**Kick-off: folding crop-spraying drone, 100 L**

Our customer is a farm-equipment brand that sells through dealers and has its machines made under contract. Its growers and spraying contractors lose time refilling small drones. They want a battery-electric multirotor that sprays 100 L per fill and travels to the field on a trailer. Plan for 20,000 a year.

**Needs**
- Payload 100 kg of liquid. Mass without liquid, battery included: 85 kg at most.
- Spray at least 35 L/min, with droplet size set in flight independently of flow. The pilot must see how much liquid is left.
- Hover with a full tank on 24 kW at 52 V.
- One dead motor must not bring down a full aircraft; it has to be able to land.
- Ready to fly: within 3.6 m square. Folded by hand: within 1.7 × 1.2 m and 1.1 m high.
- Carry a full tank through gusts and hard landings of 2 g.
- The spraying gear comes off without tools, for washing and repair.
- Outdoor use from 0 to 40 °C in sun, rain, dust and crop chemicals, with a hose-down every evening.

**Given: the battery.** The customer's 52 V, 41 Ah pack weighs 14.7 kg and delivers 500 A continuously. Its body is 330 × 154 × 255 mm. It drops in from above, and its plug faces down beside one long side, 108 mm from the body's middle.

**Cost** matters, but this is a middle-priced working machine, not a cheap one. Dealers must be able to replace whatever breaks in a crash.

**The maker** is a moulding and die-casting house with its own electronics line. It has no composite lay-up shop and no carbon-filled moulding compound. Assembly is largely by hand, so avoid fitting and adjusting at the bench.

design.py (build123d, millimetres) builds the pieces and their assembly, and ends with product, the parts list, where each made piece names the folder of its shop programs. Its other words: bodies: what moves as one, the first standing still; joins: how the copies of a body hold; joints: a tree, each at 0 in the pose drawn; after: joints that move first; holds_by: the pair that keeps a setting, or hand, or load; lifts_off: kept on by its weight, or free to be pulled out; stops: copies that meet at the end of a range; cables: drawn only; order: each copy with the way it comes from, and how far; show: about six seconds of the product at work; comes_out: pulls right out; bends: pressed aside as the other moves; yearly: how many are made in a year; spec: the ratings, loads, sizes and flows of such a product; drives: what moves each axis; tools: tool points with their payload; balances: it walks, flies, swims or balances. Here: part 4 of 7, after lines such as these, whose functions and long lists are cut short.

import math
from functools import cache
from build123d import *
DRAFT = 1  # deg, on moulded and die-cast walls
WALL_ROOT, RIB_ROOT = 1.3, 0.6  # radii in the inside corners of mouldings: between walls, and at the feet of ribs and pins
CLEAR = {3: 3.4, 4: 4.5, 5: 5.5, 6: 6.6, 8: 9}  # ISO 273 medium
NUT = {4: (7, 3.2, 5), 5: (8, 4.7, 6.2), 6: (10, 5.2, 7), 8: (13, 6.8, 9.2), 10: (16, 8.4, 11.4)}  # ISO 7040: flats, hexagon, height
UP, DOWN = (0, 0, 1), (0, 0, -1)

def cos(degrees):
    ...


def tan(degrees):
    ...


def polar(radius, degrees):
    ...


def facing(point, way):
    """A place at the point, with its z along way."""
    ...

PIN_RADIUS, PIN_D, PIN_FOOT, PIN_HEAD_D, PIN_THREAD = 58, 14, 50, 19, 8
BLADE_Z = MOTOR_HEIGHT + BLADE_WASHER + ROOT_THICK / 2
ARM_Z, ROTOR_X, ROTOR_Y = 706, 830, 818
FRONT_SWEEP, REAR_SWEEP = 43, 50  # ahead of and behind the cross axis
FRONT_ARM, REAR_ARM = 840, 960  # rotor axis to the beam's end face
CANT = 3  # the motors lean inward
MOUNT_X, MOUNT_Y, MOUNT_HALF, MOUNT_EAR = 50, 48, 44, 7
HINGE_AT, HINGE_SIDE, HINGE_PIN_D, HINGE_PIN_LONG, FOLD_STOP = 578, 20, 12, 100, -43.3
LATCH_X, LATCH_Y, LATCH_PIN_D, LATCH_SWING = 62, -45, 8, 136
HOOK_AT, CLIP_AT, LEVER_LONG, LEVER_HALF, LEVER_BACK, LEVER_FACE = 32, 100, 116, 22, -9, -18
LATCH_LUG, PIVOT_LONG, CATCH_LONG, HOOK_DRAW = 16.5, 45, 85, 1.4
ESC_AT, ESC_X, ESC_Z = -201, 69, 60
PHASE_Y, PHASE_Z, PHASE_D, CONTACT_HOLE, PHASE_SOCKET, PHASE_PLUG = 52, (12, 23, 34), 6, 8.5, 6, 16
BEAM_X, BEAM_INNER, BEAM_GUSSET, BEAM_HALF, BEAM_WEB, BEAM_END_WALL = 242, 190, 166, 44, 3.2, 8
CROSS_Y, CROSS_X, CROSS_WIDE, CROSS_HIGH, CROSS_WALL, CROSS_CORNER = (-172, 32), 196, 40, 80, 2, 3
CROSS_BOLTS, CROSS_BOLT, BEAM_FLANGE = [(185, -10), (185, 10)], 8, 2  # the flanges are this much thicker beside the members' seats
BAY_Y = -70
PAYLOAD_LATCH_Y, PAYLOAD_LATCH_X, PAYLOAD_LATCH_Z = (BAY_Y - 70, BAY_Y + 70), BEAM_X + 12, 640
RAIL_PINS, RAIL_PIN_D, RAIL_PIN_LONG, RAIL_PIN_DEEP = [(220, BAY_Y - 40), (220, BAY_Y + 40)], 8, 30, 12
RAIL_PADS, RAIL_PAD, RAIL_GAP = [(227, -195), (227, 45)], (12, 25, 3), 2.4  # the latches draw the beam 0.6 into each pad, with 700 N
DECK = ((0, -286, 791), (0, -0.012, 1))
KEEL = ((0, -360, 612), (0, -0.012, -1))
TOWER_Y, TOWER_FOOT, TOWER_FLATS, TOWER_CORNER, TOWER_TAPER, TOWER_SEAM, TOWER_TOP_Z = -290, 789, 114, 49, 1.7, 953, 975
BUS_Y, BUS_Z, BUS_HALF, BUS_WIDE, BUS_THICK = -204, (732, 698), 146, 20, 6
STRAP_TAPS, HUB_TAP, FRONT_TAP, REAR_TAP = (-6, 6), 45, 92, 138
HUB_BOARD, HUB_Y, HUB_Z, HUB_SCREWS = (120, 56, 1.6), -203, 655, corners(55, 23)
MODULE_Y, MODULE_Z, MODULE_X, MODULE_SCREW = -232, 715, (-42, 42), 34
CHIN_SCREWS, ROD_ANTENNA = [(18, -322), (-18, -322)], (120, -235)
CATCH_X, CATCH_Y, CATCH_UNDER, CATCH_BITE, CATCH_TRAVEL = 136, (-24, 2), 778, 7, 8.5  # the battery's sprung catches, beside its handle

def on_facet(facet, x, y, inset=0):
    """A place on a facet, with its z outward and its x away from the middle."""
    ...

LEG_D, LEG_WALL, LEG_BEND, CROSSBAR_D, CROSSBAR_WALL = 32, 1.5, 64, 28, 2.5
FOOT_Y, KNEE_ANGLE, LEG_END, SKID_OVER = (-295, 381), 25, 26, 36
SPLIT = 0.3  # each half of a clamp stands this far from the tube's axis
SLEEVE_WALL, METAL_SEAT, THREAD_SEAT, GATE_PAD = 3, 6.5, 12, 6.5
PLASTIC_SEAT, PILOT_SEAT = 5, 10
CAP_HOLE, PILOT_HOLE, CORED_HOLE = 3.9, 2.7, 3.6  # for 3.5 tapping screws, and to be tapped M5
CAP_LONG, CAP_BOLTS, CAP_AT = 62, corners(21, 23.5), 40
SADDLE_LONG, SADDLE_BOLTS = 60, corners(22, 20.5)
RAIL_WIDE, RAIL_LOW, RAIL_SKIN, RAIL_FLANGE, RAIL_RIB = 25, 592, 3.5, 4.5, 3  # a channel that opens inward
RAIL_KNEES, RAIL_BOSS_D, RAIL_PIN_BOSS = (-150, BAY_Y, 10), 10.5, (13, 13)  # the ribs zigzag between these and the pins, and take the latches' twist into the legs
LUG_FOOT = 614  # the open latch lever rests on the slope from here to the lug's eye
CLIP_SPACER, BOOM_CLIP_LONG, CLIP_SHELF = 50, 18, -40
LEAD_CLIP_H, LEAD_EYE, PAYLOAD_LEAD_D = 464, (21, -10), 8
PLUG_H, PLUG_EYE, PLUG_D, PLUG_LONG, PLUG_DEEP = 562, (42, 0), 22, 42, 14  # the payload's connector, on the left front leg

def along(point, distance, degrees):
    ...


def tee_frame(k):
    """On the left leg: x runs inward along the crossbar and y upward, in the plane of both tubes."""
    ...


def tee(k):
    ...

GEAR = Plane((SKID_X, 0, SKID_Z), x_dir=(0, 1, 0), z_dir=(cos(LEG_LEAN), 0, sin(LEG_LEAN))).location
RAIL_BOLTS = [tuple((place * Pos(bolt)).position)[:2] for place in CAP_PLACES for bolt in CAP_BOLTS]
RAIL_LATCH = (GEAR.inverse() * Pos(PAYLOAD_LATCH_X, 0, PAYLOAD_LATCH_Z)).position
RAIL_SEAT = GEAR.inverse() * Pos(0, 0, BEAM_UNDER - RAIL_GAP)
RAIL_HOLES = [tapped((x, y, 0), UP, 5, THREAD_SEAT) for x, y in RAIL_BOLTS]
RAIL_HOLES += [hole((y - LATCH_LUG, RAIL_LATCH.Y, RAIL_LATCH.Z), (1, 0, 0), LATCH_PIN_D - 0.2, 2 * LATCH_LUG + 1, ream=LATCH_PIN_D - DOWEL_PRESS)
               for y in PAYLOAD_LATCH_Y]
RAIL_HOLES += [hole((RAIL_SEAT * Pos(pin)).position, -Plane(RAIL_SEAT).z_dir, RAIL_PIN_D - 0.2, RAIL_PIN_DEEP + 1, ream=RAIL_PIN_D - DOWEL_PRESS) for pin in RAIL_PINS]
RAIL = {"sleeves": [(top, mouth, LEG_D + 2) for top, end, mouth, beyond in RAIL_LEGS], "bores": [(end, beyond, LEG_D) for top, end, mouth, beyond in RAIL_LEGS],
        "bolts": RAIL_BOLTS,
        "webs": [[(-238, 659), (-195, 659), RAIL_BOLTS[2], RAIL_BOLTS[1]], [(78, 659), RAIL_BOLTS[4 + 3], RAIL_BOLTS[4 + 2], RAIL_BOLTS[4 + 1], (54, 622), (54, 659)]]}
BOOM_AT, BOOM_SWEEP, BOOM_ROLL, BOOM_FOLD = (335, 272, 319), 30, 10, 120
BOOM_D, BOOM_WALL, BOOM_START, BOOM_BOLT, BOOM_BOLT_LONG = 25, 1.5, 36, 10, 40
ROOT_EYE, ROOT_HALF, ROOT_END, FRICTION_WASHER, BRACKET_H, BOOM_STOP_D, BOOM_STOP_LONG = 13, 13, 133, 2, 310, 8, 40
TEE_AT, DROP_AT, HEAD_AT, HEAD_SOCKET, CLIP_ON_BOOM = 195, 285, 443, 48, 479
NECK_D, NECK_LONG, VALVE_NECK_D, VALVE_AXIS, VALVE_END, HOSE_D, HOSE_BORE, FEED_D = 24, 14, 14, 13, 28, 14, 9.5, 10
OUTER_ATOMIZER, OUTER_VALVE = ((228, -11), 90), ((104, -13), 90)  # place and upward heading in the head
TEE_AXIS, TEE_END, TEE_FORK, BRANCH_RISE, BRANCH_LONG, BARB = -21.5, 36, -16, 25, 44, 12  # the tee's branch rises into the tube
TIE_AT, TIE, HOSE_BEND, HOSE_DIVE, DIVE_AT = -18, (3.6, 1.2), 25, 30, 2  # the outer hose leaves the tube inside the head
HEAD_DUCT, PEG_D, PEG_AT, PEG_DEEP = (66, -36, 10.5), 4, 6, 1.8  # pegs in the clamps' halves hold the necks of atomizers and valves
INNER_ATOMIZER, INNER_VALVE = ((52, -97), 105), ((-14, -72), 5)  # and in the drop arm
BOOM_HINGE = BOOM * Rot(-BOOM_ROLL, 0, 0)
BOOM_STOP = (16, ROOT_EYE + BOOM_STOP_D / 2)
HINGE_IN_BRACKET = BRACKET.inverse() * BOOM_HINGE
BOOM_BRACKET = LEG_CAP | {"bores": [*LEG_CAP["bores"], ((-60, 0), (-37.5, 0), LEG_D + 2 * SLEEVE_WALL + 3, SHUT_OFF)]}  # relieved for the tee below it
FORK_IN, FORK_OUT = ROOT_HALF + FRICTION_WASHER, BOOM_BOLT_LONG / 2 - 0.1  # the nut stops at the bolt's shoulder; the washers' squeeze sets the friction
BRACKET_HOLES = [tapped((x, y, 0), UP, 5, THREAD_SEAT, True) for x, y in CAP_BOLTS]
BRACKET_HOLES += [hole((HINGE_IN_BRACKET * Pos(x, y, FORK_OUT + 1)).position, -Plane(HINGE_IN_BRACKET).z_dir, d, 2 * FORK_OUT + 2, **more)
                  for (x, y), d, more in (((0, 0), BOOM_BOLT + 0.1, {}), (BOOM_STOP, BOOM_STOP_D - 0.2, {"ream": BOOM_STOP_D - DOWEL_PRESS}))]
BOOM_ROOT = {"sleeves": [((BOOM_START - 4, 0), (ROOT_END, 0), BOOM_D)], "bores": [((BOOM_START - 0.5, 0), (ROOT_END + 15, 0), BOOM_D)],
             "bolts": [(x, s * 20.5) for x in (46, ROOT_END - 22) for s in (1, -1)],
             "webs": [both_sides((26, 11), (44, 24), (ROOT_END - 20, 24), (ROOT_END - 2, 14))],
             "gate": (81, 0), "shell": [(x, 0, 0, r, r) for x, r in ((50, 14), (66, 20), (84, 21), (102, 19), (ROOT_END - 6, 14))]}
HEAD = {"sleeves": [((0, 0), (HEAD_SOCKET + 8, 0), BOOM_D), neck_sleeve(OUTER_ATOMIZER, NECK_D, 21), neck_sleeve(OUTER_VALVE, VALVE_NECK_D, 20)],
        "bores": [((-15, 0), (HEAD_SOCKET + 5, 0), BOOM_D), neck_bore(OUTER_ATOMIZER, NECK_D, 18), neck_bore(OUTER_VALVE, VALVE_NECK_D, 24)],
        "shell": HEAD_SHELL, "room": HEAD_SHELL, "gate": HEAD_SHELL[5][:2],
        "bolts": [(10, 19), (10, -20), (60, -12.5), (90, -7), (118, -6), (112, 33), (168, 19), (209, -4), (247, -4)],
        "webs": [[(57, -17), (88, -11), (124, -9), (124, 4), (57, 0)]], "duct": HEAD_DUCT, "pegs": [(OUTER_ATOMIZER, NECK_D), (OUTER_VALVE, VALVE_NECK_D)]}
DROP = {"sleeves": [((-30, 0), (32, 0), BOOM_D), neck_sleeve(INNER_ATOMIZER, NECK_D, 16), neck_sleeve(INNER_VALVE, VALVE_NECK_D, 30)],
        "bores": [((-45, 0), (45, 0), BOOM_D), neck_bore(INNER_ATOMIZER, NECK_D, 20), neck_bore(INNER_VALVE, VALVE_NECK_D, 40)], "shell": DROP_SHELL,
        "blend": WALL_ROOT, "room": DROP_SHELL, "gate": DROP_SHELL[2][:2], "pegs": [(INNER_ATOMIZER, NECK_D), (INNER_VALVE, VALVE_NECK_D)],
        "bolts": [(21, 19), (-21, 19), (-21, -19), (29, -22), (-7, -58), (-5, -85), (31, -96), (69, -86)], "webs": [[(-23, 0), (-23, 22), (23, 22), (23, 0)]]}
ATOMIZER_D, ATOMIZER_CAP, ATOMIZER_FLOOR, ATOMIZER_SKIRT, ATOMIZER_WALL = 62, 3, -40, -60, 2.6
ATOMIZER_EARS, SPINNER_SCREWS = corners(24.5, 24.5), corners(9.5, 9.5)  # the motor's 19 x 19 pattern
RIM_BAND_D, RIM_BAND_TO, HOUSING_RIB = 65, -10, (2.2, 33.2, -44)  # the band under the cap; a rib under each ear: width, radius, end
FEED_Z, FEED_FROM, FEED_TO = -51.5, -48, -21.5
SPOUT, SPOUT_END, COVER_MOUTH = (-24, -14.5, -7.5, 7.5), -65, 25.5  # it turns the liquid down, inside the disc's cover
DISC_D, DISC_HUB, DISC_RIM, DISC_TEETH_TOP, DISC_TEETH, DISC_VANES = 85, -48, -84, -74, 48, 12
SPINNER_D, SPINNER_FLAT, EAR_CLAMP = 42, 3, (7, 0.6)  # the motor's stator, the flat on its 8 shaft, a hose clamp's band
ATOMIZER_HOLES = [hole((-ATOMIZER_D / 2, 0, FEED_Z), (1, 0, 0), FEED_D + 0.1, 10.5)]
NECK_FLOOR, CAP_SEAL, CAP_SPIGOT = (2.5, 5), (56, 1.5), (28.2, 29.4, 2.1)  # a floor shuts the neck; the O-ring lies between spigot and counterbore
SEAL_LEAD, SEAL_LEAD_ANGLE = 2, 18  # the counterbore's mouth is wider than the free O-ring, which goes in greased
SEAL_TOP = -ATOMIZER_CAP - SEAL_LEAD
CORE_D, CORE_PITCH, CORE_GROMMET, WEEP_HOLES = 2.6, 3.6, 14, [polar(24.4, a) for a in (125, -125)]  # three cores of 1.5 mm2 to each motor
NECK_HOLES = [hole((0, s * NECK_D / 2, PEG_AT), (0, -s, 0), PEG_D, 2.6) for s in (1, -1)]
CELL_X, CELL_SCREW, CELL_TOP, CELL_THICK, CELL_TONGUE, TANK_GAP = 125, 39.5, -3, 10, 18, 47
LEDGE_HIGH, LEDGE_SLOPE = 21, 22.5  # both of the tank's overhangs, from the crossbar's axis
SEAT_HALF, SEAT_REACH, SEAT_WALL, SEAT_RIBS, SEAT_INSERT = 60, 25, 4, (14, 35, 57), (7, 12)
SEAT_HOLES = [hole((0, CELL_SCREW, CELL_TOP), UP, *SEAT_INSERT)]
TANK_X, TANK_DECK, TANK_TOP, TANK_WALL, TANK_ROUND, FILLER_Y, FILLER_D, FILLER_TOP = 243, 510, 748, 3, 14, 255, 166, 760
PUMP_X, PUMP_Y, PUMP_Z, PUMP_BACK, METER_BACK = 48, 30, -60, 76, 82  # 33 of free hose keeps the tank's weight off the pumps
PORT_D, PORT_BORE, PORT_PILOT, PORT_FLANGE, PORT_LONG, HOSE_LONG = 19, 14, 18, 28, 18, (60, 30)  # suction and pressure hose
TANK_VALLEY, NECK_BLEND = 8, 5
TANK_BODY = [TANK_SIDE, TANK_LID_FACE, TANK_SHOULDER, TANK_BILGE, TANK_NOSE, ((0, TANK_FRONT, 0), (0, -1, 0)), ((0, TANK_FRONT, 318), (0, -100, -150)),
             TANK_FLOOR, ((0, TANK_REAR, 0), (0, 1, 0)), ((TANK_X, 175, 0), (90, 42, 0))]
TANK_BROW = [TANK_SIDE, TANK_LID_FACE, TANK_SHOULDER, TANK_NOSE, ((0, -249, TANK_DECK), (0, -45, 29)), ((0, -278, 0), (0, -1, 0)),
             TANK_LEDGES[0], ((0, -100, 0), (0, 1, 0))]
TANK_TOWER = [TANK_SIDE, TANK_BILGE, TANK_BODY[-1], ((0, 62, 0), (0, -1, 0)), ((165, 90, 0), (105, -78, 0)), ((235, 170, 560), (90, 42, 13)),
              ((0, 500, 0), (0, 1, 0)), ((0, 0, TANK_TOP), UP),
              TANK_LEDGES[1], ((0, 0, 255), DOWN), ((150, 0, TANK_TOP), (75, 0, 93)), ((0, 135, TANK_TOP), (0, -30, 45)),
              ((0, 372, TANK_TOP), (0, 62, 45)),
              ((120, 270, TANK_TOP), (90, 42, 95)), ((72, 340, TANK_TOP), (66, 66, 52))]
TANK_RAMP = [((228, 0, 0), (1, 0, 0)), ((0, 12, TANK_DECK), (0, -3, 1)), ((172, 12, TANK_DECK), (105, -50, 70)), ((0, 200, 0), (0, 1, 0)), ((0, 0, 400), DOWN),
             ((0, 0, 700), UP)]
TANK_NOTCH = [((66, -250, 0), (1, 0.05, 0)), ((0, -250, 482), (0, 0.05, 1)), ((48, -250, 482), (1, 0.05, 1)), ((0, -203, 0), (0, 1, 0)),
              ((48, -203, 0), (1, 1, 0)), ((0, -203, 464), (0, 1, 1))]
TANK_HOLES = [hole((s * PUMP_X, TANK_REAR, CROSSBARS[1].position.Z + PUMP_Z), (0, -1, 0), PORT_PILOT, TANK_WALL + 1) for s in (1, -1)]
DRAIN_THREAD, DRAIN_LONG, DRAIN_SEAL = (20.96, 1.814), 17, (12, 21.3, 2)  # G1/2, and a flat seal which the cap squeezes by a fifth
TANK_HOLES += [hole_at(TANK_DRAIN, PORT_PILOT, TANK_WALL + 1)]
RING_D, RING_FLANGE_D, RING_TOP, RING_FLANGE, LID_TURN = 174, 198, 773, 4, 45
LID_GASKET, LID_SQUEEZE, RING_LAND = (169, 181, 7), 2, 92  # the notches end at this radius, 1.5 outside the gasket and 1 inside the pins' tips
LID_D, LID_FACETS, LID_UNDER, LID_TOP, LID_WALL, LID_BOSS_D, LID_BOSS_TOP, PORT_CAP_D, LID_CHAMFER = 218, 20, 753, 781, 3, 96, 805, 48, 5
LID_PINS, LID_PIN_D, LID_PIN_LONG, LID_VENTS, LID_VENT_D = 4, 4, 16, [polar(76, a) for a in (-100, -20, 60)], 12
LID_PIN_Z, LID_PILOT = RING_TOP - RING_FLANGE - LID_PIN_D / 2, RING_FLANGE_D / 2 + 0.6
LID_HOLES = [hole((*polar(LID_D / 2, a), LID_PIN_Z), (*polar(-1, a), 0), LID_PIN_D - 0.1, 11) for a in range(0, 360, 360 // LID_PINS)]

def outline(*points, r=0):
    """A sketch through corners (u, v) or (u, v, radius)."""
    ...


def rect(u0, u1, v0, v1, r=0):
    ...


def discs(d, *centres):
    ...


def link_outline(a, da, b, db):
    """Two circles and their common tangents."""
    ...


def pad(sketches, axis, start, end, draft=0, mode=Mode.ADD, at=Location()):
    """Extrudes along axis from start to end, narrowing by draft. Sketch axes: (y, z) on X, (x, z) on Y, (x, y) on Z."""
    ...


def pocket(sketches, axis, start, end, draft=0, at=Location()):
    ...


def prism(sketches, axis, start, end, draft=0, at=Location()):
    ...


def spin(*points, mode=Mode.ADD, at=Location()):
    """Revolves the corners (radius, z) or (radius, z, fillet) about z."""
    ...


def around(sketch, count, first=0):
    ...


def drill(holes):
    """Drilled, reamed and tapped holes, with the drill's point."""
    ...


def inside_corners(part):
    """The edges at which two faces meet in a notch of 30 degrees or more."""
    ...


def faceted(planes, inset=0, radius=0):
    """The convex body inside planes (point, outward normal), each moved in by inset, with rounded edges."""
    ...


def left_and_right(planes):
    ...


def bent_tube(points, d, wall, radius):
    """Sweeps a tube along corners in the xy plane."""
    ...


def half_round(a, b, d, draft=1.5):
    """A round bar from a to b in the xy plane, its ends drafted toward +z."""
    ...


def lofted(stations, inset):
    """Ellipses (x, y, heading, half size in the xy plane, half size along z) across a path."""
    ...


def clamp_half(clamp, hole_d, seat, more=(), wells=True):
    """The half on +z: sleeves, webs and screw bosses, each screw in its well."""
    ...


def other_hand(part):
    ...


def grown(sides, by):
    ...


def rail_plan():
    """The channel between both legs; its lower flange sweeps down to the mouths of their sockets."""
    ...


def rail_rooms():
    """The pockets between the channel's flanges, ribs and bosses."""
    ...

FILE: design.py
def rail_hollow():
    """All that the core forms: pockets, an eye in each pin's boss, the screws' pilots and the legs' seats."""
    eyes = prism(discs(5.8, *((y, 649.6) for x, y in RAIL_PINS)), "Z", 0, RAIL_WIDE - 7, 1.5)
    return [*rail_rooms(), *eyes.solids(), *prism(discs(CORED_HOLE, *RAIL_BOLTS), "Z", 0, THREAD_SEAT + 1.5, 2).solids(), *(half_round(*bore) for bore in RAIL["bores"])]


def rail_casting():
    """A ribbed channel with half sockets for two legs, a seat for the beam, and lugs for two latch levers."""
    pivot, face = (RAIL_LATCH.Y, RAIL_LATCH.Z), RAIL_WIDE - 1
    lug = prism([outline((LUG_FOOT, face), (648, face), along(pivot, 7.4, 30), along(pivot, 7.4, 150)), discs(15, pivot)], "X", -200, 50).solids()
    lugs = [(lug[0] + lug[1]) & prism(rect(*sorted((y + s * 8.2, y + s * (LATCH_LUG + 0.2))), 590, 670), "Z", face, 50, DRAFT) for y in PAYLOAD_LATCH_Y
            for s in (1, -1)]
    with BuildPart() as rail:
        add([half_round(a, b, d + 2 * SLEEVE_WALL) for a, b, d in RAIL["sleeves"]])
        pad([outline(*web) for web in RAIL["webs"]], "Z", 0, 4.3, 3)
        pad(rail_plan(), "Z", 0, RAIL_WIDE, DRAFT)
        pad([rect(-236, -195, 651.5, 670), rect(50, 76, 651.5, 670)], "Z", 0, RAIL_WIDE - 3, DRAFT)
        pad(discs(RAIL_BOSS_D, *RAIL_BOLTS), "Z", 0, THREAD_SEAT + 6.5, 2)
        add(lugs)
        add(rail_hollow(), mode=Mode.SUBTRACT)
        pocket(discs(RAIL_BOSS_D - 2.4, *RAIL_BOLTS[2:6]), "Z", RAIL_WIDE, THREAD_SEAT + 5.5, 5)
        split(bisect_by=Plane.XY.offset(SPLIT))
        split(bisect_by=Plane(RAIL_SEAT), keep=Keep.BOTTOM)
    return rail.part


@cache
def make_left_rail():
    with BuildPart() as rail:
        add(rail_casting())
        drill(RAIL_HOLES)
    return rail.part


def make_right_rail():
    return other_hand(make_left_rail())


def make_rail_pin():
    """Its cone finds the beam's hole from 2.5 aside."""
    r = RAIL_PIN_D / 2
    with BuildPart() as pin:
        spin((0, 0), (r - 0.8, 0), (r, 0.8), (r, RAIL_PIN_LONG - 9), (r - 2.5, RAIL_PIN_LONG), (0, RAIL_PIN_LONG))
    return pin.part


def make_rail_pad():
    wide, long, thick = RAIL_PAD
    with BuildPart() as sheet:
        pad(rect(-wide / 2, wide / 2, -long / 2, long / 2, 2), "Z", 0, thick)
    return sheet.part


def make_lead_clip():
    """Holds the payload's supply lead to the leg."""
    with BuildPart() as clip:
        pad([discs(LEG_D + 3), link_outline((0, 0), 8, LEAD_EYE, PAYLOAD_LEAD_D + 3)], "Z", -3.5, 3.5)
        pocket([discs(LEG_D), discs(PAYLOAD_LEAD_D + 0.2, LEAD_EYE)], "Z", -3.5, 3.5)
    return clip.part


def make_payload_socket():
    """On a clip round the leg; its mouth is at z = 0."""
    with BuildPart() as socket:
        pad([discs(LEG_D + 5), link_outline((0, 0), 12, PLUG_EYE, 12)], "Z", -20, -10)
        spin((0, -34), (6, -34), (PLUG_D / 2, -24), (PLUG_D / 2, 0), (0, 0), at=Pos(PLUG_EYE))
        pocket(discs(LEG_D), "Z", -20, -10)
        pocket(discs(PLUG_D - 4, PLUG_EYE) - rect(0, 60, 8, 12), "Z", 0, -PLUG_DEEP)
    return socket.part


def make_payload_plug():
    """A flat keys it, and its sealing bead grips the socket."""
    with BuildPart() as plug:
        spin((0, 0), (PLUG_D / 2 + 1, 0), (PLUG_D / 2 + 1, 12, 1), (PLUG_D / 2 - 1, 12), (PLUG_D / 2 - 1, 28), (6, PLUG_LONG), (0, PLUG_LONG))
        pad(discs(PLUG_D - 4.1) - rect(-10, 10, 7.95, 12), "Z", 0, 0.5 - PLUG_DEEP)
        pad(discs(PLUG_D - 3.94) - rect(-10, 10, 8.03, 12), "Z", -2, -6)
    return plug.part


def make_spacer(size, length):
    """Hexagonal, with a thread in both ends."""
    with BuildPart() as spacer:
        pad(outline(*(polar(NUT[size][0] / 2 / cos(30), a) for a in range(0, 360, 60))), "Z", 0, length)
        pocket(discs(size), "Z", 0, 14)
        pocket(discs(size), "Z", length, length - 14)
    return spacer.part


# Booms and atomizers
def boom_bracket_casting():
    """Half a leg clamp with the hinge's fork."""
    pivot, stop = HINGE_IN_BRACKET.position, (HINGE_IN_BRACKET * Pos(BOOM_STOP)).position
    at = Plane((pivot.X, pivot.Y, 0), x_dir=Plane(HINGE_IN_BRACKET).z_dir).location
    eye, pin = (0, pivot.Z), tuple((at.inverse() * Pos(stop)).position)[1:]
    with BuildSketch() as profile:
        add([link_outline(eye, 2 * ROOT_EYE, pin, 15), outline((pin[0] - 8.3, 0), (ROOT_EYE + 1, 0), (ROOT_EYE - 0.02, eye[1]), (pin[0] - 7.48, pin[1]))])
    lean = pivot.Z * tan(0.6)
    cheeks = [prism(profile.sketch, "X", -30, 30, at=at) & prism(rect(*sorted((s * (FORK_IN - lean), s * (FORK_OUT + lean))), -40, 30), "Z", 0, 60, 0.6, at=at)
              for s in (1, -1)]
    gate_land = prism(rect(CAP_LONG / 2 - 2, CAP_LONG / 2, LEG_D / 2 - 1, LEG_D / 2 + SLEEVE_WALL + 0.3), "Z", 0, 5.2)
    return clamp_half(BOOM_BRACKET, CORED_HOLE, THREAD_SEAT, [*cheeks, gate_land], wells=False)


@cache
def make_left_boom_bracket():
    with BuildPart() as bracket:
        add(boom_bracket_casting())
        drill(BRACKET_HOLES)
    return bracket.part


def make_right_boom_bracket():
    return other_hand(make_left_boom_bracket())


def boom_root_rooms():
    return [prism(rect(8.5, BOOM_START - 5, -7.5, 7.5, 2), "Z", 0, ROOT_HALF - 3.5, 2), prism(discs(BOOM_BOLT + 0.7), "Z", 0, ROOT_HALF + 0.5, DRAFT),
            lofted(BOOM_ROOT["shell"], 3.2)]


def make_boom_root():
    """Two of these clamp the boom; the flank of their eye meets the stop pin."""
    eye = prism([discs(2 * ROOT_EYE), rect(0, BOOM_START, -ROOT_EYE, ROOT_EYE)], "Z", 0, ROOT_HALF, DRAFT)
    with BuildPart() as root:
        add(clamp_half(BOOM_ROOT, CLEAR[4], METAL_SEAT, eye.solids()))
        for room in boom_root_rooms():
            add(room, mode=Mode.SUBTRACT)
    return root.part


def make_boom_tube():
    """Roll-wrapped carbon; hose and leads enter and leave by slots underneath."""
    with BuildPart() as tube:
        pad(discs(BOOM_D), "X", BOOM_START, HEAD_AT + HEAD_SOCKET)
        pocket(discs(BOOM_D - 2 * BOOM_WALL), "X", BOOM_START, HEAD_AT + HEAD_SOCKET)
        pocket([rect(TEE_AT - 13, TEE_AT + 32, -8, 8, 5), rect(DROP_AT - 14, DROP_AT + 14, -8, 8, 5), rect(TEE_AT - 62, TEE_AT - 32, -8, 8, 5),
                rect(HEAD_AT, HEAD_AT + 40, -7.5, 7.5, 5)], "Z", 0, -BOOM_D)
    return tube.part


def make_head_cap():
    return clamp_half(HEAD, CAP_HOLE, PLASTIC_SEAT)


def make_head_back():
    return other_hand(clamp_half(HEAD, PILOT_HOLE, PILOT_SEAT))


def make_drop_cap():
    return clamp_half(DROP, CAP_HOLE, PLASTIC_SEAT)


def make_drop_back():
    return other_hand(clamp_half(DROP, PILOT_HOLE, PILOT_SEAT))


def atomizer_housing_moulding():
    """The motor stands dry above the floor, which has two weep holes; the liquid enters the skirt below it. A cone leads the O-ring into its seat."""
    r, wall, (wide, reach, end) = ATOMIZER_D / 2, ATOMIZER_WALL, HOUSING_RIB
    seat, ledge = CAP_SPIGOT[1], SEAL_TOP - CAP_SPIGOT[2]
    mouth, floor = seat + SEAL_LEAD * tan(SEAL_LEAD_ANGLE), r - wall - (ledge - ATOMIZER_FLOOR) * tan(DRAFT)
    with BuildPart() as housing:
        spin((0, -ATOMIZER_CAP), (RIM_BAND_D / 2, -ATOMIZER_CAP), (RIM_BAND_D / 2 - 0.15, RIM_BAND_TO), (r - 0.1, RIM_BAND_TO - 1, WALL_ROOT),
             (r - 1, ATOMIZER_SKIRT), (r - 1 - wall, ATOMIZER_SKIRT), (r - 1.3 - wall, ATOMIZER_FLOOR - wall, WALL_ROOT), (0, ATOMIZER_FLOOR - wall))
        for angle in range(45, 360, 90):
            pad(rect(r - 2, reach, -wide / 2, wide / 2), "Z", -14, end, 0.6, at=Rot(0, 0, angle))
        fillet(inside_corners(housing.part).filter_by_position(Axis.Z, end + 1, -15), RIB_ROOT)
        pad([discs(8.4, *ATOMIZER_EARS), *around(rect(r - 2, reach, -2.4, 2.4), 4, 45)], "Z", -ATOMIZER_CAP, -14, 2)
        spin((0, 0), (mouth + 0.5, 0), (mouth + 0.5, -ATOMIZER_CAP), (mouth, -ATOMIZER_CAP, 0.3), (seat, SEAL_TOP, 1), (seat - 0.04, ledge, 0.3),
             (r - wall, ledge), (floor, ATOMIZER_FLOOR, WALL_ROOT), (0, ATOMIZER_FLOOR), mode=Mode.SUBTRACT)
        pad(rect(*SPOUT, 3), "Z", ATOMIZER_FLOOR - wall, SPOUT_END, 0.55)
        pocket(rect(*grown(SPOUT, -2), 1.2), "Z", SPOUT_END, ATOMIZER_FLOOR - wall, 0.55)
        fillet(inside_corners(housing.part).filter_by_position(Axis.Z, ATOMIZER_FLOOR - wall - 0.1, ATOMIZER_FLOOR), RIB_ROOT)
        pocket([discs(8.6), discs(CLEAR[3], *SPINNER_SCREWS), discs(2.4, *WEEP_HOLES)], "Z", ATOMIZER_FLOOR, ATOMIZER_FLOOR - wall)
        pocket(discs(2.4, *ATOMIZER_EARS), "Z", -ATOMIZER_CAP, -14, 0.6)
    return housing.part


def make_atomizer_housing():
    with BuildPart() as housing:
        add(atomizer_housing_moulding())
        drill(ATOMIZER_HOLES)
    return housing.part


def atomizer_cap_moulding():
    """A shoulder on its spigot pushes the O-ring through the housing's lead-in."""
    (under, top), (spigot, seat, groove) = NECK_FLOOR, CAP_SPIGOT
    end = SEAL_TOP - groove - 0.9
    with BuildPart() as cap:
        pad([discs(RIM_BAND_D), discs(8.4, *ATOMIZER_EARS)], "Z", -ATOMIZER_CAP, 0, 2)
        pad(discs(NECK_D), "Z", 0, NECK_LONG, 0.55)
        spin((spigot - 3.5, -ATOMIZER_CAP + 1), (seat - 0.1, -ATOMIZER_CAP + 1), (seat - 0.1, -ATOMIZER_CAP), (seat - 0.15, SEAL_TOP), (spigot, SEAL_TOP, 0.3),
             (spigot - 0.05, end + 0.6), (spigot - 0.3, end), (spigot - 1.7, end), (spigot - 1.8, -ATOMIZER_CAP, WALL_ROOT), (spigot - 3.5, -ATOMIZER_CAP))
        pocket(discs(NECK_D - 4.4), "Z", -ATOMIZER_CAP, under, DRAFT)
        pocket(discs(NECK_D - 4.4), "Z", NECK_LONG, top, DRAFT)
        pocket(discs(CORE_GROMMET), "Z", under, top)
        pocket(discs(3.2, *ATOMIZER_EARS), "Z", -ATOMIZER_CAP, 0)
    return cap.part


def make_atomizer_cap():
    with BuildPart() as cap:
        add(atomizer_cap_moulding())
        drill(NECK_HOLES)
    return cap.part


def make_core_grommet():
    """Seals the cap's neck round the motor's three cores."""
    (under, top), r = NECK_FLOOR, CORE_GROMMET / 2 + 0.45
    with BuildPart() as grommet:
        spin((0, under - 1.5), (r + 1.2, under - 1.5, 0.7), (r + 1.2, under), (r, under), (r, top), (r + 1.2, top), (r + 1.2, top + 1.5, 0.7), (0, top + 1.5))
        pocket(discs(CORE_D - 0.2, *((0, k * CORE_PITCH) for k in (-1, 0, 1))), "Z", under - 2, top + 2)
    return grommet.part


def make_spinner_stator():
    """Outrunner 4215: base and wound stack."""
    with BuildPart() as stator:
        spin((4.05, ATOMIZER_FLOOR), (17, ATOMIZER_FLOOR), (17, ATOMIZER_FLOOR + 6), (8, ATOMIZER_FLOOR + 6), (8, ATOMIZER_FLOOR + 9),
             (SPINNER_D / 2, ATOMIZER_FLOOR + 9), (SPINNER_D / 2, ATOMIZER_FLOOR + 26), (4.05, ATOMIZER_FLOOR + 26))
        pocket(discs(3, *SPINNER_SCREWS), "Z", ATOMIZER_FLOOR, ATOMIZER_FLOOR + 6)
    return stator.part


def make_spinner_rotor():
    top, bore = ATOMIZER_FLOOR + 26.1, SPINNER_D / 2 + 0.3
    with BuildPart() as rotor:
        spin((0, DISC_HUB - 12), (2.5, DISC_HUB - 12), (2.5, DISC_HUB), (4, DISC_HUB), (4, top), (7, top), (7, top + 2), (bore, top + 2),
             (bore, ATOMIZER_FLOOR + 8), (bore + 2.4, ATOMIZER_FLOOR + 8), (bore + 2.4, top + 2), (bore - 2, top + 4.5), (0, top + 4.5))
        pocket(rect(SPINNER_FLAT, 5, -5, 5), "Z", DISC_HUB, DISC_HUB + 4)
    return rotor.part


def make_feed_tube():
    with BuildPart() as tube:
        pad(discs(FEED_D), "X", FEED_FROM, FEED_TO)
        pocket(discs(FEED_D - 2), "X", FEED_FROM, FEED_TO)
    return tube.part


def make_atomizer_disc():
    """The liquid falls between cone and cover; the vanes throw it through the teeth, which break it up again."""
    r, floor = DISC_D / 2, DISC_RIM + 2.2
    with BuildPart() as disc:
        spin((2.6, DISC_HUB + 3), (6.25, DISC_HUB + 3), (6.3, DISC_HUB, WALL_ROOT), (9, DISC_HUB), (16, floor + 4, 2), (22, floor, 2), (r, floor), (r, DISC_RIM),
             (21.3, DISC_RIM), (14, floor + 2.6), (7.6, DISC_HUB - 3.5, WALL_ROOT), (2.6, DISC_HUB - 3.5))
        pocket(discs(8.2) - rect(SPINNER_FLAT + 0.1, 5, -5, 5), "Z", DISC_HUB, DISC_HUB + 3)
        pad(around(rect(20, r - 7, -0.8, 0.8), DISC_VANES, 180 / DISC_VANES), "Z", floor - 0.5, DISC_TEETH_TOP - 1, DRAFT)
        fillet(inside_corners(disc.part).filter_by_position(Axis.Z, DISC_RIM, DISC_TEETH_TOP), RIB_ROOT)
        tooth = spin((0, floor - 0.5), (2.3, floor - 0.5), (2.3, floor), (1.6, floor, RIB_ROOT), (1.3, DISC_TEETH_TOP), (0, DISC_TEETH_TOP),
                     mode=Mode.PRIVATE, at=Pos(r - 1.8, 0))
        add(around(tooth & prism(discs(DISC_D), "Z", DISC_RIM, DISC_HUB), DISC_TEETH))
    return disc.part


def make_disc_cover():
    r, z = DISC_D / 2 - 1, DISC_TEETH_TOP
    with BuildPart() as cover:
        spin((COVER_MOUTH, z + 12.5), (COVER_MOUTH, z + 9.5), (r - 6, z), (r - 4, z, 0.4), (r - 3.7, z - 1), (r - 2.6, z - 1), (r - 2.4, z, 0.4), (r, z),
             (r - 0.2, z + 2.5), (r - 6.6, z + 2.5, WALL_ROOT))
    return cover.part


def make_valve():
    """Solenoid valve: the grooved neck points up and takes the lead, the liquid runs along x."""
    r, groove = VALVE_NECK_D / 2, (PEG_AT + PEG_D / 2, PEG_AT - PEG_D / 2)
    with BuildPart() as valve:
        spin((0, 12), (r, 12), (r, groove[0]), (r - 2, groove[0]), (r - 2, groove[1]), (r, groove[1]), (r, 0), (11, 0), (11, -21, 2), (0, -21))
        pad(discs(FEED_D, (0, -VALVE_AXIS)), "X", -VALVE_END, VALVE_END)
        pad(discs(15, (0, -VALVE_AXIS)), "X", -15, 15)
        spin((0, 0), (2.5, 0), (2.5, -19), (5.5, -19), (5.5, -24), (0, -24), at=Pos(-6.5, 0, -VALVE_AXIS) * Rot(0, 35, 0))  # bleed screw
        pocket(discs(FEED_D - 3, (0, -VALVE_AXIS)), "X", -VALVE_END, VALVE_END)
    return valve.part


def hose_ends(valve, atomizer):
    """The valve's outlet and the atomizer's feed tube, each as (mouth, heading)."""
    (seat, up), (top, axis) = valve, atomizer
    return (along(along(seat, -VALVE_AXIS, up), VALVE_END, up - 90), up - 90), (along(along(top, FEED_Z, axis), FEED_FROM, axis - 90), axis + 90)


def make_hose(valve, atomizer, lead):
    (a, out), (b, back) = hose_ends(valve, atomizer)
    with BuildPart() as hose:
        add(bent_tube([along(a, -BARB, out), along(a, lead[0], out), along(b, lead[1], back), along(b, -11, back)], HOSE_D, (HOSE_D - HOSE_BORE) / 2, 14))
    return hose.part


def make_feed_hose(corners, bend):
    with BuildPart() as hose:
        add(bent_tube(corners, HOSE_D, (HOSE_D - HOSE_BORE) / 2, bend))
    return hose.part


def outer_feed():
    """From the tee's branch along the tube's axis, and down through the head's duct onto the valve."""
    fork, (x, y) = (TEE_AT + TEE_FORK, TEE_AXIS), OUTER_VALVE[0]
    dive, low = HEAD_AT + DIVE_AT, y - VALVE_AXIS
    return [along(fork, BRANCH_LONG - BARB, BRANCH_RISE), (fork[0] - TEE_AXIS / tan(BRANCH_RISE), 0), (dive, 0), (dive - low / tan(HOSE_DIVE), low),
            (HEAD_AT + x - VALVE_END + BARB, low)]


def inner_feed():
    (x, y), up = INNER_VALVE
    end = along(along((DROP_AT + x, y), -VALVE_AXIS, up), VALVE_END - BARB, up + 90)
    return [(TEE_AT + TEE_END - BARB, TEE_AXIS), along(end, (TEE_AXIS - end[1]) / cos(up), up + 90), end]


def make_ear_clamp(hose):
    """Pinched shut on a hose of this diameter; the ear points along y."""
    wide, thick = EAR_CLAMP
    r = hose / 2 - 0.2
    with BuildPart() as clamp:
        pad([discs(2 * (r + thick)), rect(-2.5, 2.5, 0, r + 3, 1)], "Z", -wide / 2, wide / 2)
        pocket(discs(2 * r), "Z", -wide / 2, wide / 2)
    return clamp.part


def make_hose_tee():
    """Lies under the boom on a saddle; its branch rises through a slot into the tube."""
    branch = Pos(TEE_FORK, 0, TEE_AXIS) * Rot(0, -BRANCH_RISE, 0)
    with BuildPart() as fitting:
        pad(rect(-6.5, 6.5, TEE_AXIS, -9) - discs(BOOM_D), "X", BARB + 1 - TEE_END, TIE_AT + 4)
        pad(discs(FEED_D + 3, (0, TEE_AXIS)), "X", BARB + 1 - TEE_END, TEE_END - BARB - 1)
        pad(discs(FEED_D, (0, TEE_AXIS)), "X", -TEE_END, TEE_END)
        pad(discs(FEED_D + 2.6), "X", 0, BRANCH_LONG - BARB - 1, at=branch)
        pad(discs(FEED_D), "X", 0, BRANCH_LONG, at=branch)
        pocket(discs(FEED_D - 2, (0, TEE_AXIS)), "X", -TEE_END, TEE_END)
        pocket(discs(FEED_D - 2.2), "X", 0, BRANCH_LONG, at=branch)
    return fitting.part


def make_cable_tie():
    """Round the boom and the tee."""
    wide, thick = TIE
    loop = lambda more: link_outline((0, 0), BOOM_D + more, (0, TEE_AXIS), FEED_D + 3 + more)
    with BuildPart() as tie:
        pad(loop(2 * thick) - loop(0), "X", -wide / 2, wide / 2)
        pad(rect(-3.2, 3.2, TEE_AXIS - 11.2, TEE_AXIS - 6.6, 1), "X", -3.1, 3.1)
    return tie.part


def boom_clip_place():
    """Where the folded boom's sleeve lies, in the front tee's frame."""
    return (tee_frame(0).inverse() * BOOM_HINGE * Rot(0, 0, -BOOM_FOLD) * Pos(CLIP_ON_BOOM, 0, 0)).position


def make_boom_clip():
    """A spring jaw over the folded boom, with a finger tab, and a shelf under its duct; drawn about their middle."""
    centre, r = tuple(boom_clip_place())[:2], BOOM_D / 2 + SLEEVE_WALL + 0.3
    eyes = tee(0)["bolts"][:2]
    with BuildSketch() as section:
        add([discs(2 * r + 3.2, centre), discs(9, *eyes)])
        for eye, angle in zip(eyes, (35, -35)):
            add(link_outline(eye, 1.8, along(centre, r + 0.7, angle), 1.8))
        add(link_outline(along(centre, r + 0.8, 122), 1.7, along(centre, r + 44, 94), 1.7))
        add([discs(2 * r, centre), outline(centre, along(centre, 26, 126), along(centre, 40, 215), along(centre, 26, 305))], mode=Mode.SUBTRACT)
        add(link_outline(along(eyes[1], 2, -90), 1.7, (centre[0] - 6, centre[1] + CLIP_SHELF + 0.35), 1.7))
    with BuildPart() as clip:
        for side in (1, -1):
            pad(section.sketch, "Z", 0, side * BOOM_CLIP_LONG / 2, 0.55)
            pocket(discs(CLEAR[5], *eyes), "Z", side * BOOM_CLIP_LONG / 2, 0, 0.55)
    return clip.part


# Tank and pumps
@cache
def tank_body(inset, top):
    """The tank's outside, or its room; ridges and valleys are rounded by growing and shrinking it."""
    core = [faceted(left_and_right(facets), TANK_ROUND) for facets in (TANK_BODY, TANK_BROW, TANK_TOWER, TANK_RAMP)]
    sharp = core[0].fuse(*core[1:]).cut(faceted(left_and_right(TANK_NOTCH), -TANK_ROUND)).solid()
    half = sharp.split(Plane.YZ.offset(-20)).offset_3d([], TANK_ROUND + TANK_VALLEY, kind=Kind.ARC).offset_3d([], -TANK_VALLEY - inset,
            kind=Kind.ARC).split(Plane.YZ)
    body = half.fuse(half.mirror(Plane.YZ), prism(discs(FILLER_D - 2 * inset, (0, FILLER_Y)), "Z", TANK_TOP - 8, top).solid()).solid()
    root = [edge for edge in body.edges().filter_by(GeomType.CIRCLE) if (edge.arc_center - Vector(0, FILLER_Y, TANK_TOP - inset)).length < 0.1]
    return body.fillet(NECK_BLEND + inset, root)


def make_tank():
    with BuildPart() as tank:
        add(tank_body(0, FILLER_TOP))
        add(tank_body(TANK_WALL, FILLER_TOP + 1), mode=Mode.SUBTRACT)
        drill(TANK_HOLES)
    return tank.part


def neck_ramps():
    """Under the flange, beside each notch; they draw the lid down on its gasket."""
    under = RING_TOP - RING_FLANGE
    wedge = prism(outline((-5.5, under - 1), (-5.5, under + LID_SQUEEZE), (-40, under - 1)), "X", 70, RING_FLANGE_D / 2 + 2) - prism(discs(2 * RING_LAND - 1), "Z",
            under - 2, RING_TOP)
    return around(wedge, LID_PINS, LID_TURN)


def make_neck_ring():
    """The lid's pins turn under its flange, from a notch over a ramp to a stop."""
    r, flange, under = RING_D / 2, RING_FLANGE_D / 2, RING_TOP - RING_FLANGE
    with BuildPart() as ring:
        spin((FILLER_D / 2 + 0.12, TANK_TOP + NECK_BLEND), (r - 0.3, TANK_TOP + NECK_BLEND), (r, under), (flange, under), (flange - 0.1, RING_TOP),
             (FILLER_D / 2 - 0.3, RING_TOP), (FILLER_D / 2 + 0.02, FILLER_TOP))
        add(neck_ramps(), mode=Mode.SUBTRACT)
        stops = around(rect(r - 1, flange - 0.5, -LID_PIN_D / 2 - 3, -LID_PIN_D / 2),
                       LID_PINS) + around(rect(r - 1, flange - 0.5, LID_PIN_D / 2, LID_PIN_D / 2 + 3), LID_PINS, LID_TURN)
        pad(stops, "Z", under, under - 7, 0.6)
        pocket(around(rect(RING_LAND, flange + 2, -6, LID_PIN_D / 2), LID_PINS, LID_TURN), "Z", RING_TOP, under - 0.1, DRAFT)
    return ring.part


def lid_body(wall):
    flats = lambda d, count, r: outline(*(polar((d / 2 - wall) / cos(180 / count), (k + 0.5) * 360 / count) for k in range(count)), r=r)
    rim = prism(discs(LID_D - 2 * wall) if wall else flats(LID_D, LID_FACETS, 0), "Z", LID_UNDER - bool(wall), LID_TOP - wall, 0.6)
    top = LID_D / 2 - LID_CHAMFER - wall * math.sqrt(2)
    rim &= spin((0, LID_TOP + 1), (top - 1, LID_TOP + 1), (top + 40, LID_TOP - 40), (0, LID_TOP - 40), mode=Mode.PRIVATE)
    return rim + prism(flats(LID_BOSS_D, 8, 14), "Z", LID_TOP - 4, LID_BOSS_TOP - wall, 8)


def lid_moulding():
    with BuildPart() as lid:
        add(lid_body(0))
        add(lid_body(LID_WALL), mode=Mode.SUBTRACT)
        pad(around(rect(LID_PILOT + 0.3, LID_PILOT + 3.5, -6, 6), LID_PINS), "Z", LID_TOP - 2, LID_PIN_Z - 6, 0.6)  # each pin's second bearing
        spin((LID_PILOT, LID_TOP - 2), (LID_PILOT + 0.1, RING_TOP - 3), (LID_PILOT + 1.9, RING_TOP - 3), (LID_PILOT + 2, LID_TOP - 2))
        for r in (LID_GASKET[0] / 2 - 1.3, LID_GASKET[1] / 2 - 0.3):  # the gasket's groove
            spin((r, LID_TOP - 2), (r + 0.05, RING_TOP + 2.2), (r + 1.55, RING_TOP + 2.2), (r + 1.6, LID_TOP - 2))
        pocket([discs(PORT_CAP_D), discs(LID_VENT_D, *LID_VENTS)], "Z", LID_TOP - 5, LID_BOSS_TOP)
    return lid.part

def make_lid():
    with BuildPart() as lid:
        add(lid_moulding())
        drill(LID_HOLES)
    return lid.part


def make_port_cap():
    """A soft plug with a bead under the lid's wall, a pull tab and a tether horn."""
    top, r = LID_BOSS_TOP + 3, PORT_CAP_D / 2
    with BuildPart() as cap:
        pad([discs(68), outline((-17, -26), (-9, -50), (9, -50), (17, -26), r=3), rect(-7, 7, 25, 47, 3)], "Z", LID_BOSS_TOP, top, 3)
        pad(rect(-6, 6, 41, 45), "Z", top, top + 11, 2)
        spin((r - 2.5, LID_BOSS_TOP), (r + 0.2, LID_BOSS_TOP), (r + 0.2, LID_BOSS_TOP - LID_WALL - 0.1), (r + 0.8, LID_BOSS_TOP - LID_WALL - 1.2),
             (r - 0.3, LID_BOSS_TOP - 9), (r - 2.2, LID_BOSS_TOP - 9))
    return cap.part


def make_lid_vent():
    """Its two lips hang under the lid: air parts them, and liquid presses them shut."""
    with BuildPart() as vent:
        spin((0, -6), (LID_VENT_D / 2 - 0.8, -6), (LID_VENT_D / 2 + 0.3, -4.5), (LID_VENT_D / 2 + 0.3, 0), (10, 0), (9, 2), (0, 2))
        pad(outline((-4, -6), (-0.7, -14), (0.7, -14), (4, -6)), "X", -3.2, 3.2)
        pocket(discs(5), "Z", 2, -5)
        pocket(outline((-2.5, -4.9), (0, -12.5), (2.5, -4.9)), "X", -2.2, 2.2)
    return vent.part


def make_strainer():
    """The basket hangs on the tank's neck, below the gasket's land."""
    r, rim = FILLER_D / 2 - 0.8, FILLER_TOP + 0.1
    with BuildPart() as basket:
        spin((r, rim), (r, rim + 1.5), (77.5, rim + 1.5), (68, 641.2), (0, 641.2), (0, 640), (69, 640), (78.7, rim))
        pocket(around(rect(20, 90, -1.5, 1.5), 24), "Z", 639, 735)
    return basket.part


def under_ledge(inset):
    """The corner between the tank's wall and its overhang, seen along the crossbar."""
    y, z = TANK_GAP - inset, LEDGE_HIGH - inset * tan(45 - LEDGE_SLOPE / 2)
    return prism(outline((0, -20), (y, -20), (y, z, TANK_VALLEY - inset), (0, z + y * tan(LEDGE_SLOPE))), "X", -2 * SEAT_HALF, 2 * SEAT_HALF)


def tank_seat_moulding():
    """Welded into the corner under an overhang."""
    top, near = LEDGE_HIGH + SEAT_REACH * tan(LEDGE_SLOPE) + 1, TANK_GAP - SEAT_REACH
    ribs = [rect(s * x - 1.7, s * x + 1.7, near, TANK_GAP) for x in SEAT_RIBS for s in (1, -1)]
    with BuildPart() as seat:
        pad([*ribs, rect(-SEAT_HALF, SEAT_HALF, TANK_GAP - SEAT_WALL - 0.45, TANK_GAP + 0.15), discs(15, (0, CELL_SCREW))], "Z", top, CELL_TOP, 0.55)
        pocket(outline((0, CELL_TOP), (near + 9, CELL_TOP), (near + 1, top - 6), (0, top - 6)), "X", -SEAT_HALF, SEAT_HALF)
        add(prism(rect(-SEAT_HALF, SEAT_HALF, near, TANK_GAP - 1), "Z", top, CELL_TOP, 0.55) - under_ledge(SEAT_WALL))
        add(under_ledge(0), mode=Mode.INTERSECT)
        pocket(discs(SEAT_INSERT[0] - 0.3, (0, CELL_SCREW)), "Z", CELL_TOP, LEDGE_HIGH - 1.5, 0.55)
    return seat.part


def make_tank_seat():
    with BuildPart() as seat:
        add(tank_seat_moulding())
        drill(SEAT_HOLES)
    return seat.part


def make_tank_outlet():
    """Spin-welded over a hole in the tank."""
    with BuildPart() as outlet:
        spin((PORT_BORE / 2, -2.5), (PORT_PILOT / 2 - 0.3, -2.5), (PORT_PILOT / 2 - 0.1, 0), (PORT_FLANGE / 2, 0), (PORT_FLANGE / 2 - 0.1, 3), (PORT_D / 2 + 0.1, 3),
             (PORT_D / 2 - 0.1, PORT_LONG), (PORT_BORE / 2 - 0.2, PORT_LONG))
    return outlet.part


def make_drain_nipple():
    """Spin-welded over a hole in the tank's floor."""
    r = DRAIN_THREAD[0] / 2
    with BuildPart() as nipple:
        spin((PORT_BORE / 2, -2.5), (PORT_PILOT / 2 - 0.3, -2.5), (PORT_PILOT / 2 - 0.1, 0), (PORT_FLANGE / 2, 0), (PORT_FLANGE / 2, 3), (r, 3),
             (r, DRAIN_LONG - 0.8), (r - 0.8, DRAIN_LONG), (PORT_BORE / 2, DRAIN_LONG))
    return nipple.part


def make_drain_cap():
    """Ribbed for the hand."""
    r, floor = DRAIN_THREAD[0] / 2, DRAIN_LONG + 0.8 * DRAIN_SEAL[2]
    with BuildPart() as cap:
        spin((r, 5), (r + 3, 5), (r + 3, floor + 3, 1), (0, floor + 3), (0, floor), (r, floor))
        pad(around(rect(r + 2, r + 5, -1.2, 1.2, 1), 8), "Z", 6, floor + 2)
    return cap.part


def saddle_bed():
    """The foot by which a unit hangs under a crossbar."""
    with BuildPart() as bed:
        pad(rect(-SADDLE_LONG / 2, SADDLE_LONG / 2, -25, 25, 4), "Z", -SPLIT, -18, 8)
        pocket(discs(CROSSBAR_D), "X", -SADDLE_LONG, SADDLE_LONG)
        pocket(discs(4, *SADDLE_BOLTS), "Z", 0, -13)
    return bed.part


def make_load_cell():
    with BuildPart() as cell:
        add(saddle_bed())
        pad(rect(-CELL_TONGUE, CELL_TONGUE, 18, TANK_GAP - 1.5, 3), "Z", CELL_TOP, CELL_TOP - CELL_THICK)
        pocket(discs(5, (28, CELL_TOP - CELL_THICK / 2)), "X", -CELL_TONGUE, CELL_TONGUE)
        pocket(discs(CLEAR[6], (0, CELL_SCREW)), "Z", 0, -20)
    return cell.part


def make_pump_housing():
    """Inlet ahead, outlet underneath."""
    with BuildPart() as pump:
        add(Pos(0, -PUMP_Y, 0) * saddle_bed())
        pad(outline((-PUMP_Y - 8, -17), (22 - PUMP_Y, -17), (16, PUMP_Z + 28), (-6, PUMP_Z + 28)), "X", -14, 14)
        spin((0, -26), (PORT_D / 2, -26), (PORT_D / 2, -10), (33, -8, 3), (33, 16), (26, 18), (26, PUMP_BACK), (0, PUMP_BACK),
             at=Pos(0, 0, PUMP_Z) * Rot(-90, 0, 0))
        pad(discs(PORT_D, (0, PUMP_Z - 40)), "Y", -5, 34)
        spin((0, -26), (PORT_BORE / 2, -26), (PORT_BORE / 2, -4), (29, -4), (29, 10), (12.5, 10), (12.5, 40), (3.05, 40), (3.05, 48), (0, 48),
             mode=Mode.SUBTRACT, at=Pos(0, 0, PUMP_Z) * Rot(-90, 0, 0))
        pocket(discs(PORT_BORE - 1, (0, PUMP_Z - 40)), "Y", -2, 34)
        pocket(discs(10, (0, 3.5)), "Z", PUMP_Z - 40, PUMP_Z - 20)
        pocket(discs(4, (0, PUMP_Z)), "Y", PUMP_BACK, PUMP_BACK - 12)
    return pump.part


def make_pump_impeller():
    """Six vanes and the driven magnet."""
    with BuildPart() as impeller:
        spin((0, 2), (5, 7), (25, 7), (25, 9.5), (12, 9.5), (12, 39.9), (3, 39.9), (3, 47), (0, 47))
        pad(around(rect(8, 24, 3, 5), 6), "Z", -3, 7)
    return impeller.part


def make_flow_meter():
    """Two channels, each from a pump to a boom."""
    z = PUMP_Z - 40
    with BuildPart() as meter:
        pad(rect(-66, 66, z - 12, z + 12, 5), "Y", 54, METER_BACK)
        pad(rect(-66, 66, z, PUMP_Z + 22, 5), "Y", PUMP_BACK, METER_BACK)
        pad(discs(PORT_D, (PUMP_X, z), (-PUMP_X, z)), "Y", 38, 54)
        pad(discs(FEED_D + 2, (68, z)), "X", -82, 82)
        pocket(discs(PORT_BORE - 1, (PUMP_X, z), (-PUMP_X, z)), "Y", 38, 72)
        for side in (1, -1):
            pocket(discs(FEED_D - 1, (68, z)), "X", side * PUMP_X, side * 82)
        pocket([discs(CLEAR[4], (PUMP_X, PUMP_Z), (-PUMP_X, PUMP_Z)), discs(4, (MODULE_SCREW, PUMP_Z - 16), (-MODULE_SCREW, PUMP_Z - 16))], "Y", PUMP_BACK,
               METER_BACK)
    return meter.part


def lamp_place():
    return Pos(0, -2, -54) * Rot(112, 0, 0)


def make_lamp():
    with BuildPart() as lamp:
        add(saddle_bed())
        pad(rect(-42, 42, -88, -20, 4), "Y", 10, 16)
        pad(rect(-24, 24, -4, 16), "Z", -17, -44)
        pad(rect(-50, 50, -19, 19, 9), "Z", -8, 14, at=lamp_place())
        pocket(rect(-45, 45, -14, 14, 6), "Z", 14, 12, at=lamp_place())
        pocket(discs(4, (MODULE_SCREW, -78), (-MODULE_SCREW, -78)), "Y", 16, 10)
    return lamp.part


def make_lamp_lenses():
    with BuildPart() as lenses:
        pad(rect(-36, 36, -1, 1), "Z", 12, 12.3)
        pad([rect(x - 0.6, x + 0.6, -6, 6) for x in range(-32, 33, 16)], "Z", 12, 12.3)
        pad(discs(7, *((x, y) for x in range(-32, 33, 16) for y in (6.5, -6.5))), "Z", 12, 14, 20)
    return lenses.part


# Where the copies stand. Arms: front left, front right, rear left, rear right; left is +x.
def other_side(place):
    """The mirrored place, for a piece of the other hand or one that is symmetric about its xz plane."""
    plane, flip = Plane(place), lambda v: (-v.X, v.Y, v.Z)
    return Plane(flip(plane.origin), x_dir=flip(plane.x_dir), z_dir=flip(plane.z_dir)).location


def pair(place, turn=Location()):
    return [place, other_side(place) * turn]


def on(places, *offsets):
    """Each offset, a place or a point, on each of the places."""
    return [place * (offset if isinstance(offset, Location) else Pos(offset)) for place in places for offset in offsets]


def at_z(points, z, turn=Location()):
    return [Pos(x, y, z) * turn for x, y in points]


def at_y(points, y, side):
    return [facing((x, y, z), (0, side, 0)) for x, z in points]


def upright(seat):
    """A unit's place between the halves of a clamp."""
    (x, y), heading = seat
    return Plane((x, y, 0), x_dir=(*polar(1, heading - 90), 0), z_dir=(*polar(1, heading), 0)).location


def lug_place(bar, x):
    """The lugs point outward, those of the hub's leads also down."""
    turn = 45 * (abs(x) == HUB_TAP)
    return BUSBARS[bar] * Pos(x, 0, BUS_THICK) * Rot(0, 0, 180 + turn if x < 0 else -turn)


HOME, OVER, ABOUT, STAND = Location(), Rot(180, 0, 0), Rot(0, 0, 180), Rot(90, 0, 0)
ARMS = [place for y, sweep in ((-ROTOR_Y, -FRONT_SWEEP), (ROTOR_Y, REAR_SWEEP)) for place in pair(Pos(ROTOR_X, y, ARM_Z) * Rot(0, 0, sweep))]
ARM_LENGTHS, PIN_SIDE, ESC_SIDE = (FRONT_ARM, FRONT_ARM, REAR_ARM, REAR_ARM), (1, -1, -1, 1), (1, -1, 1, -1)
ROLL = {1: HOME, -1: OVER}
HINGES = [arm * Pos(-HINGE_AT, 0, 0) * ROLL[side] for arm, side in zip(ARMS, PIN_SIDE)]
HINGE_PINS = [arm * Pos(-HINGE_AT, side * HINGE_SIDE, 0) for arm, side in zip(ARMS, PIN_SIDE)]
TUBES = [arm * ROLL[side] for arm, side in zip(ARMS, ESC_SIDE)]
ESCS = on(TUBES, (ESC_AT, 0, 0))
PHASE_SOCKETS = on(ESCS, *(Plane((ESC_X - 0.08, PHASE_Y, s * PHASE_Z[1]), x_dir=(0, 0, s), z_dir=(1, 0, 0)).location for s in (1, -1)))
COLLARS = [arm * Pos(-length, 0, 0) for arm, length in zip(ARMS, ARM_LENGTHS)]
MOTORS = [arm * Rot(0, flip - CANT, 0) * Pos(0, 0, MOUNT_HALF) * Rot(0, 0, 90 - 90 * side) for arm, side in zip(ARMS, ESC_SIDE) for flip in (0, 180)]  # upper, lower
ROTORS = on(MOTORS, Rot(0, 0, 90))
SPIN = (-1, 1, 1, -1, 1, -1, -1, 1)  # +1: counter-clockwise seen from above
BLADES = [rotor * turn * Pos(PIN_RADIUS, 0, BLADE_Z) * ROLL[1 - 2 * (m % 2)] for m, rotor in enumerate(ROTORS) for turn in (HOME, ABOUT)]
ARM_LATCHES = on(HINGES, (LATCH_X, LATCH_Y, 0))
PAYLOAD_LATCHES = [place for y in PAYLOAD_LATCH_Y for place in pair(Plane((PAYLOAD_LATCH_X, y, PAYLOAD_LATCH_Z), x_dir=DOWN, z_dir=(0, 1, 0)).location, OVER)]
LATCHES, CATCHES = ARM_LATCHES + PAYLOAD_LATCHES, [(-HOOK_AT, 0), (-CLIP_AT, 0)]
FRAME_BOLTS = [(s * x, at + y) for s in (1, -1) for at in CROSS_Y for x, y in CROSS_BOLTS]
GUIDES = [Pos(0, BAY_Y, 0), Pos(0, BAY_Y, 0) * ABOUT]
BATTERY_CATCHES = pair(Pos(0, BAY_Y + sum(CATCH_Y) / 2, 0))
RADAR, CHIN = on_facet(DECK, 0, TOWER_Y), on_facet(KEEL, 0, CHIN_SCREWS[0][1]) * ABOUT
BUSBARS = [Pos(0, BUS_Y, z) * STAND for z in BUS_Z]
LUG_TAPS = [(bar, s * x) for x in (FRONT_TAP, REAR_TAP) for bar in (0, 1) for s in (1, -1)] + [(0, -HUB_TAP), (1, HUB_TAP)]
HUB = Pos(0, HUB_Y, HUB_Z) * STAND
MODULES = [Pos(x, MODULE_Y, MODULE_Z) * STAND * (ABOUT if x < 0 else HOME) for x in MODULE_X]
SIDE_BOX = Plane((-BEAM_X, BAY_Y, ARM_Z), x_dir=(0, 1, 0), z_dir=(-1, 0, 0)).location
GEARS = pair(GEAR, OVER)
FEET = on(GEARS, Pos(FOOT_Y[0], 0), Pos(FOOT_Y[1], 0) * Rot(0, 180, 0))
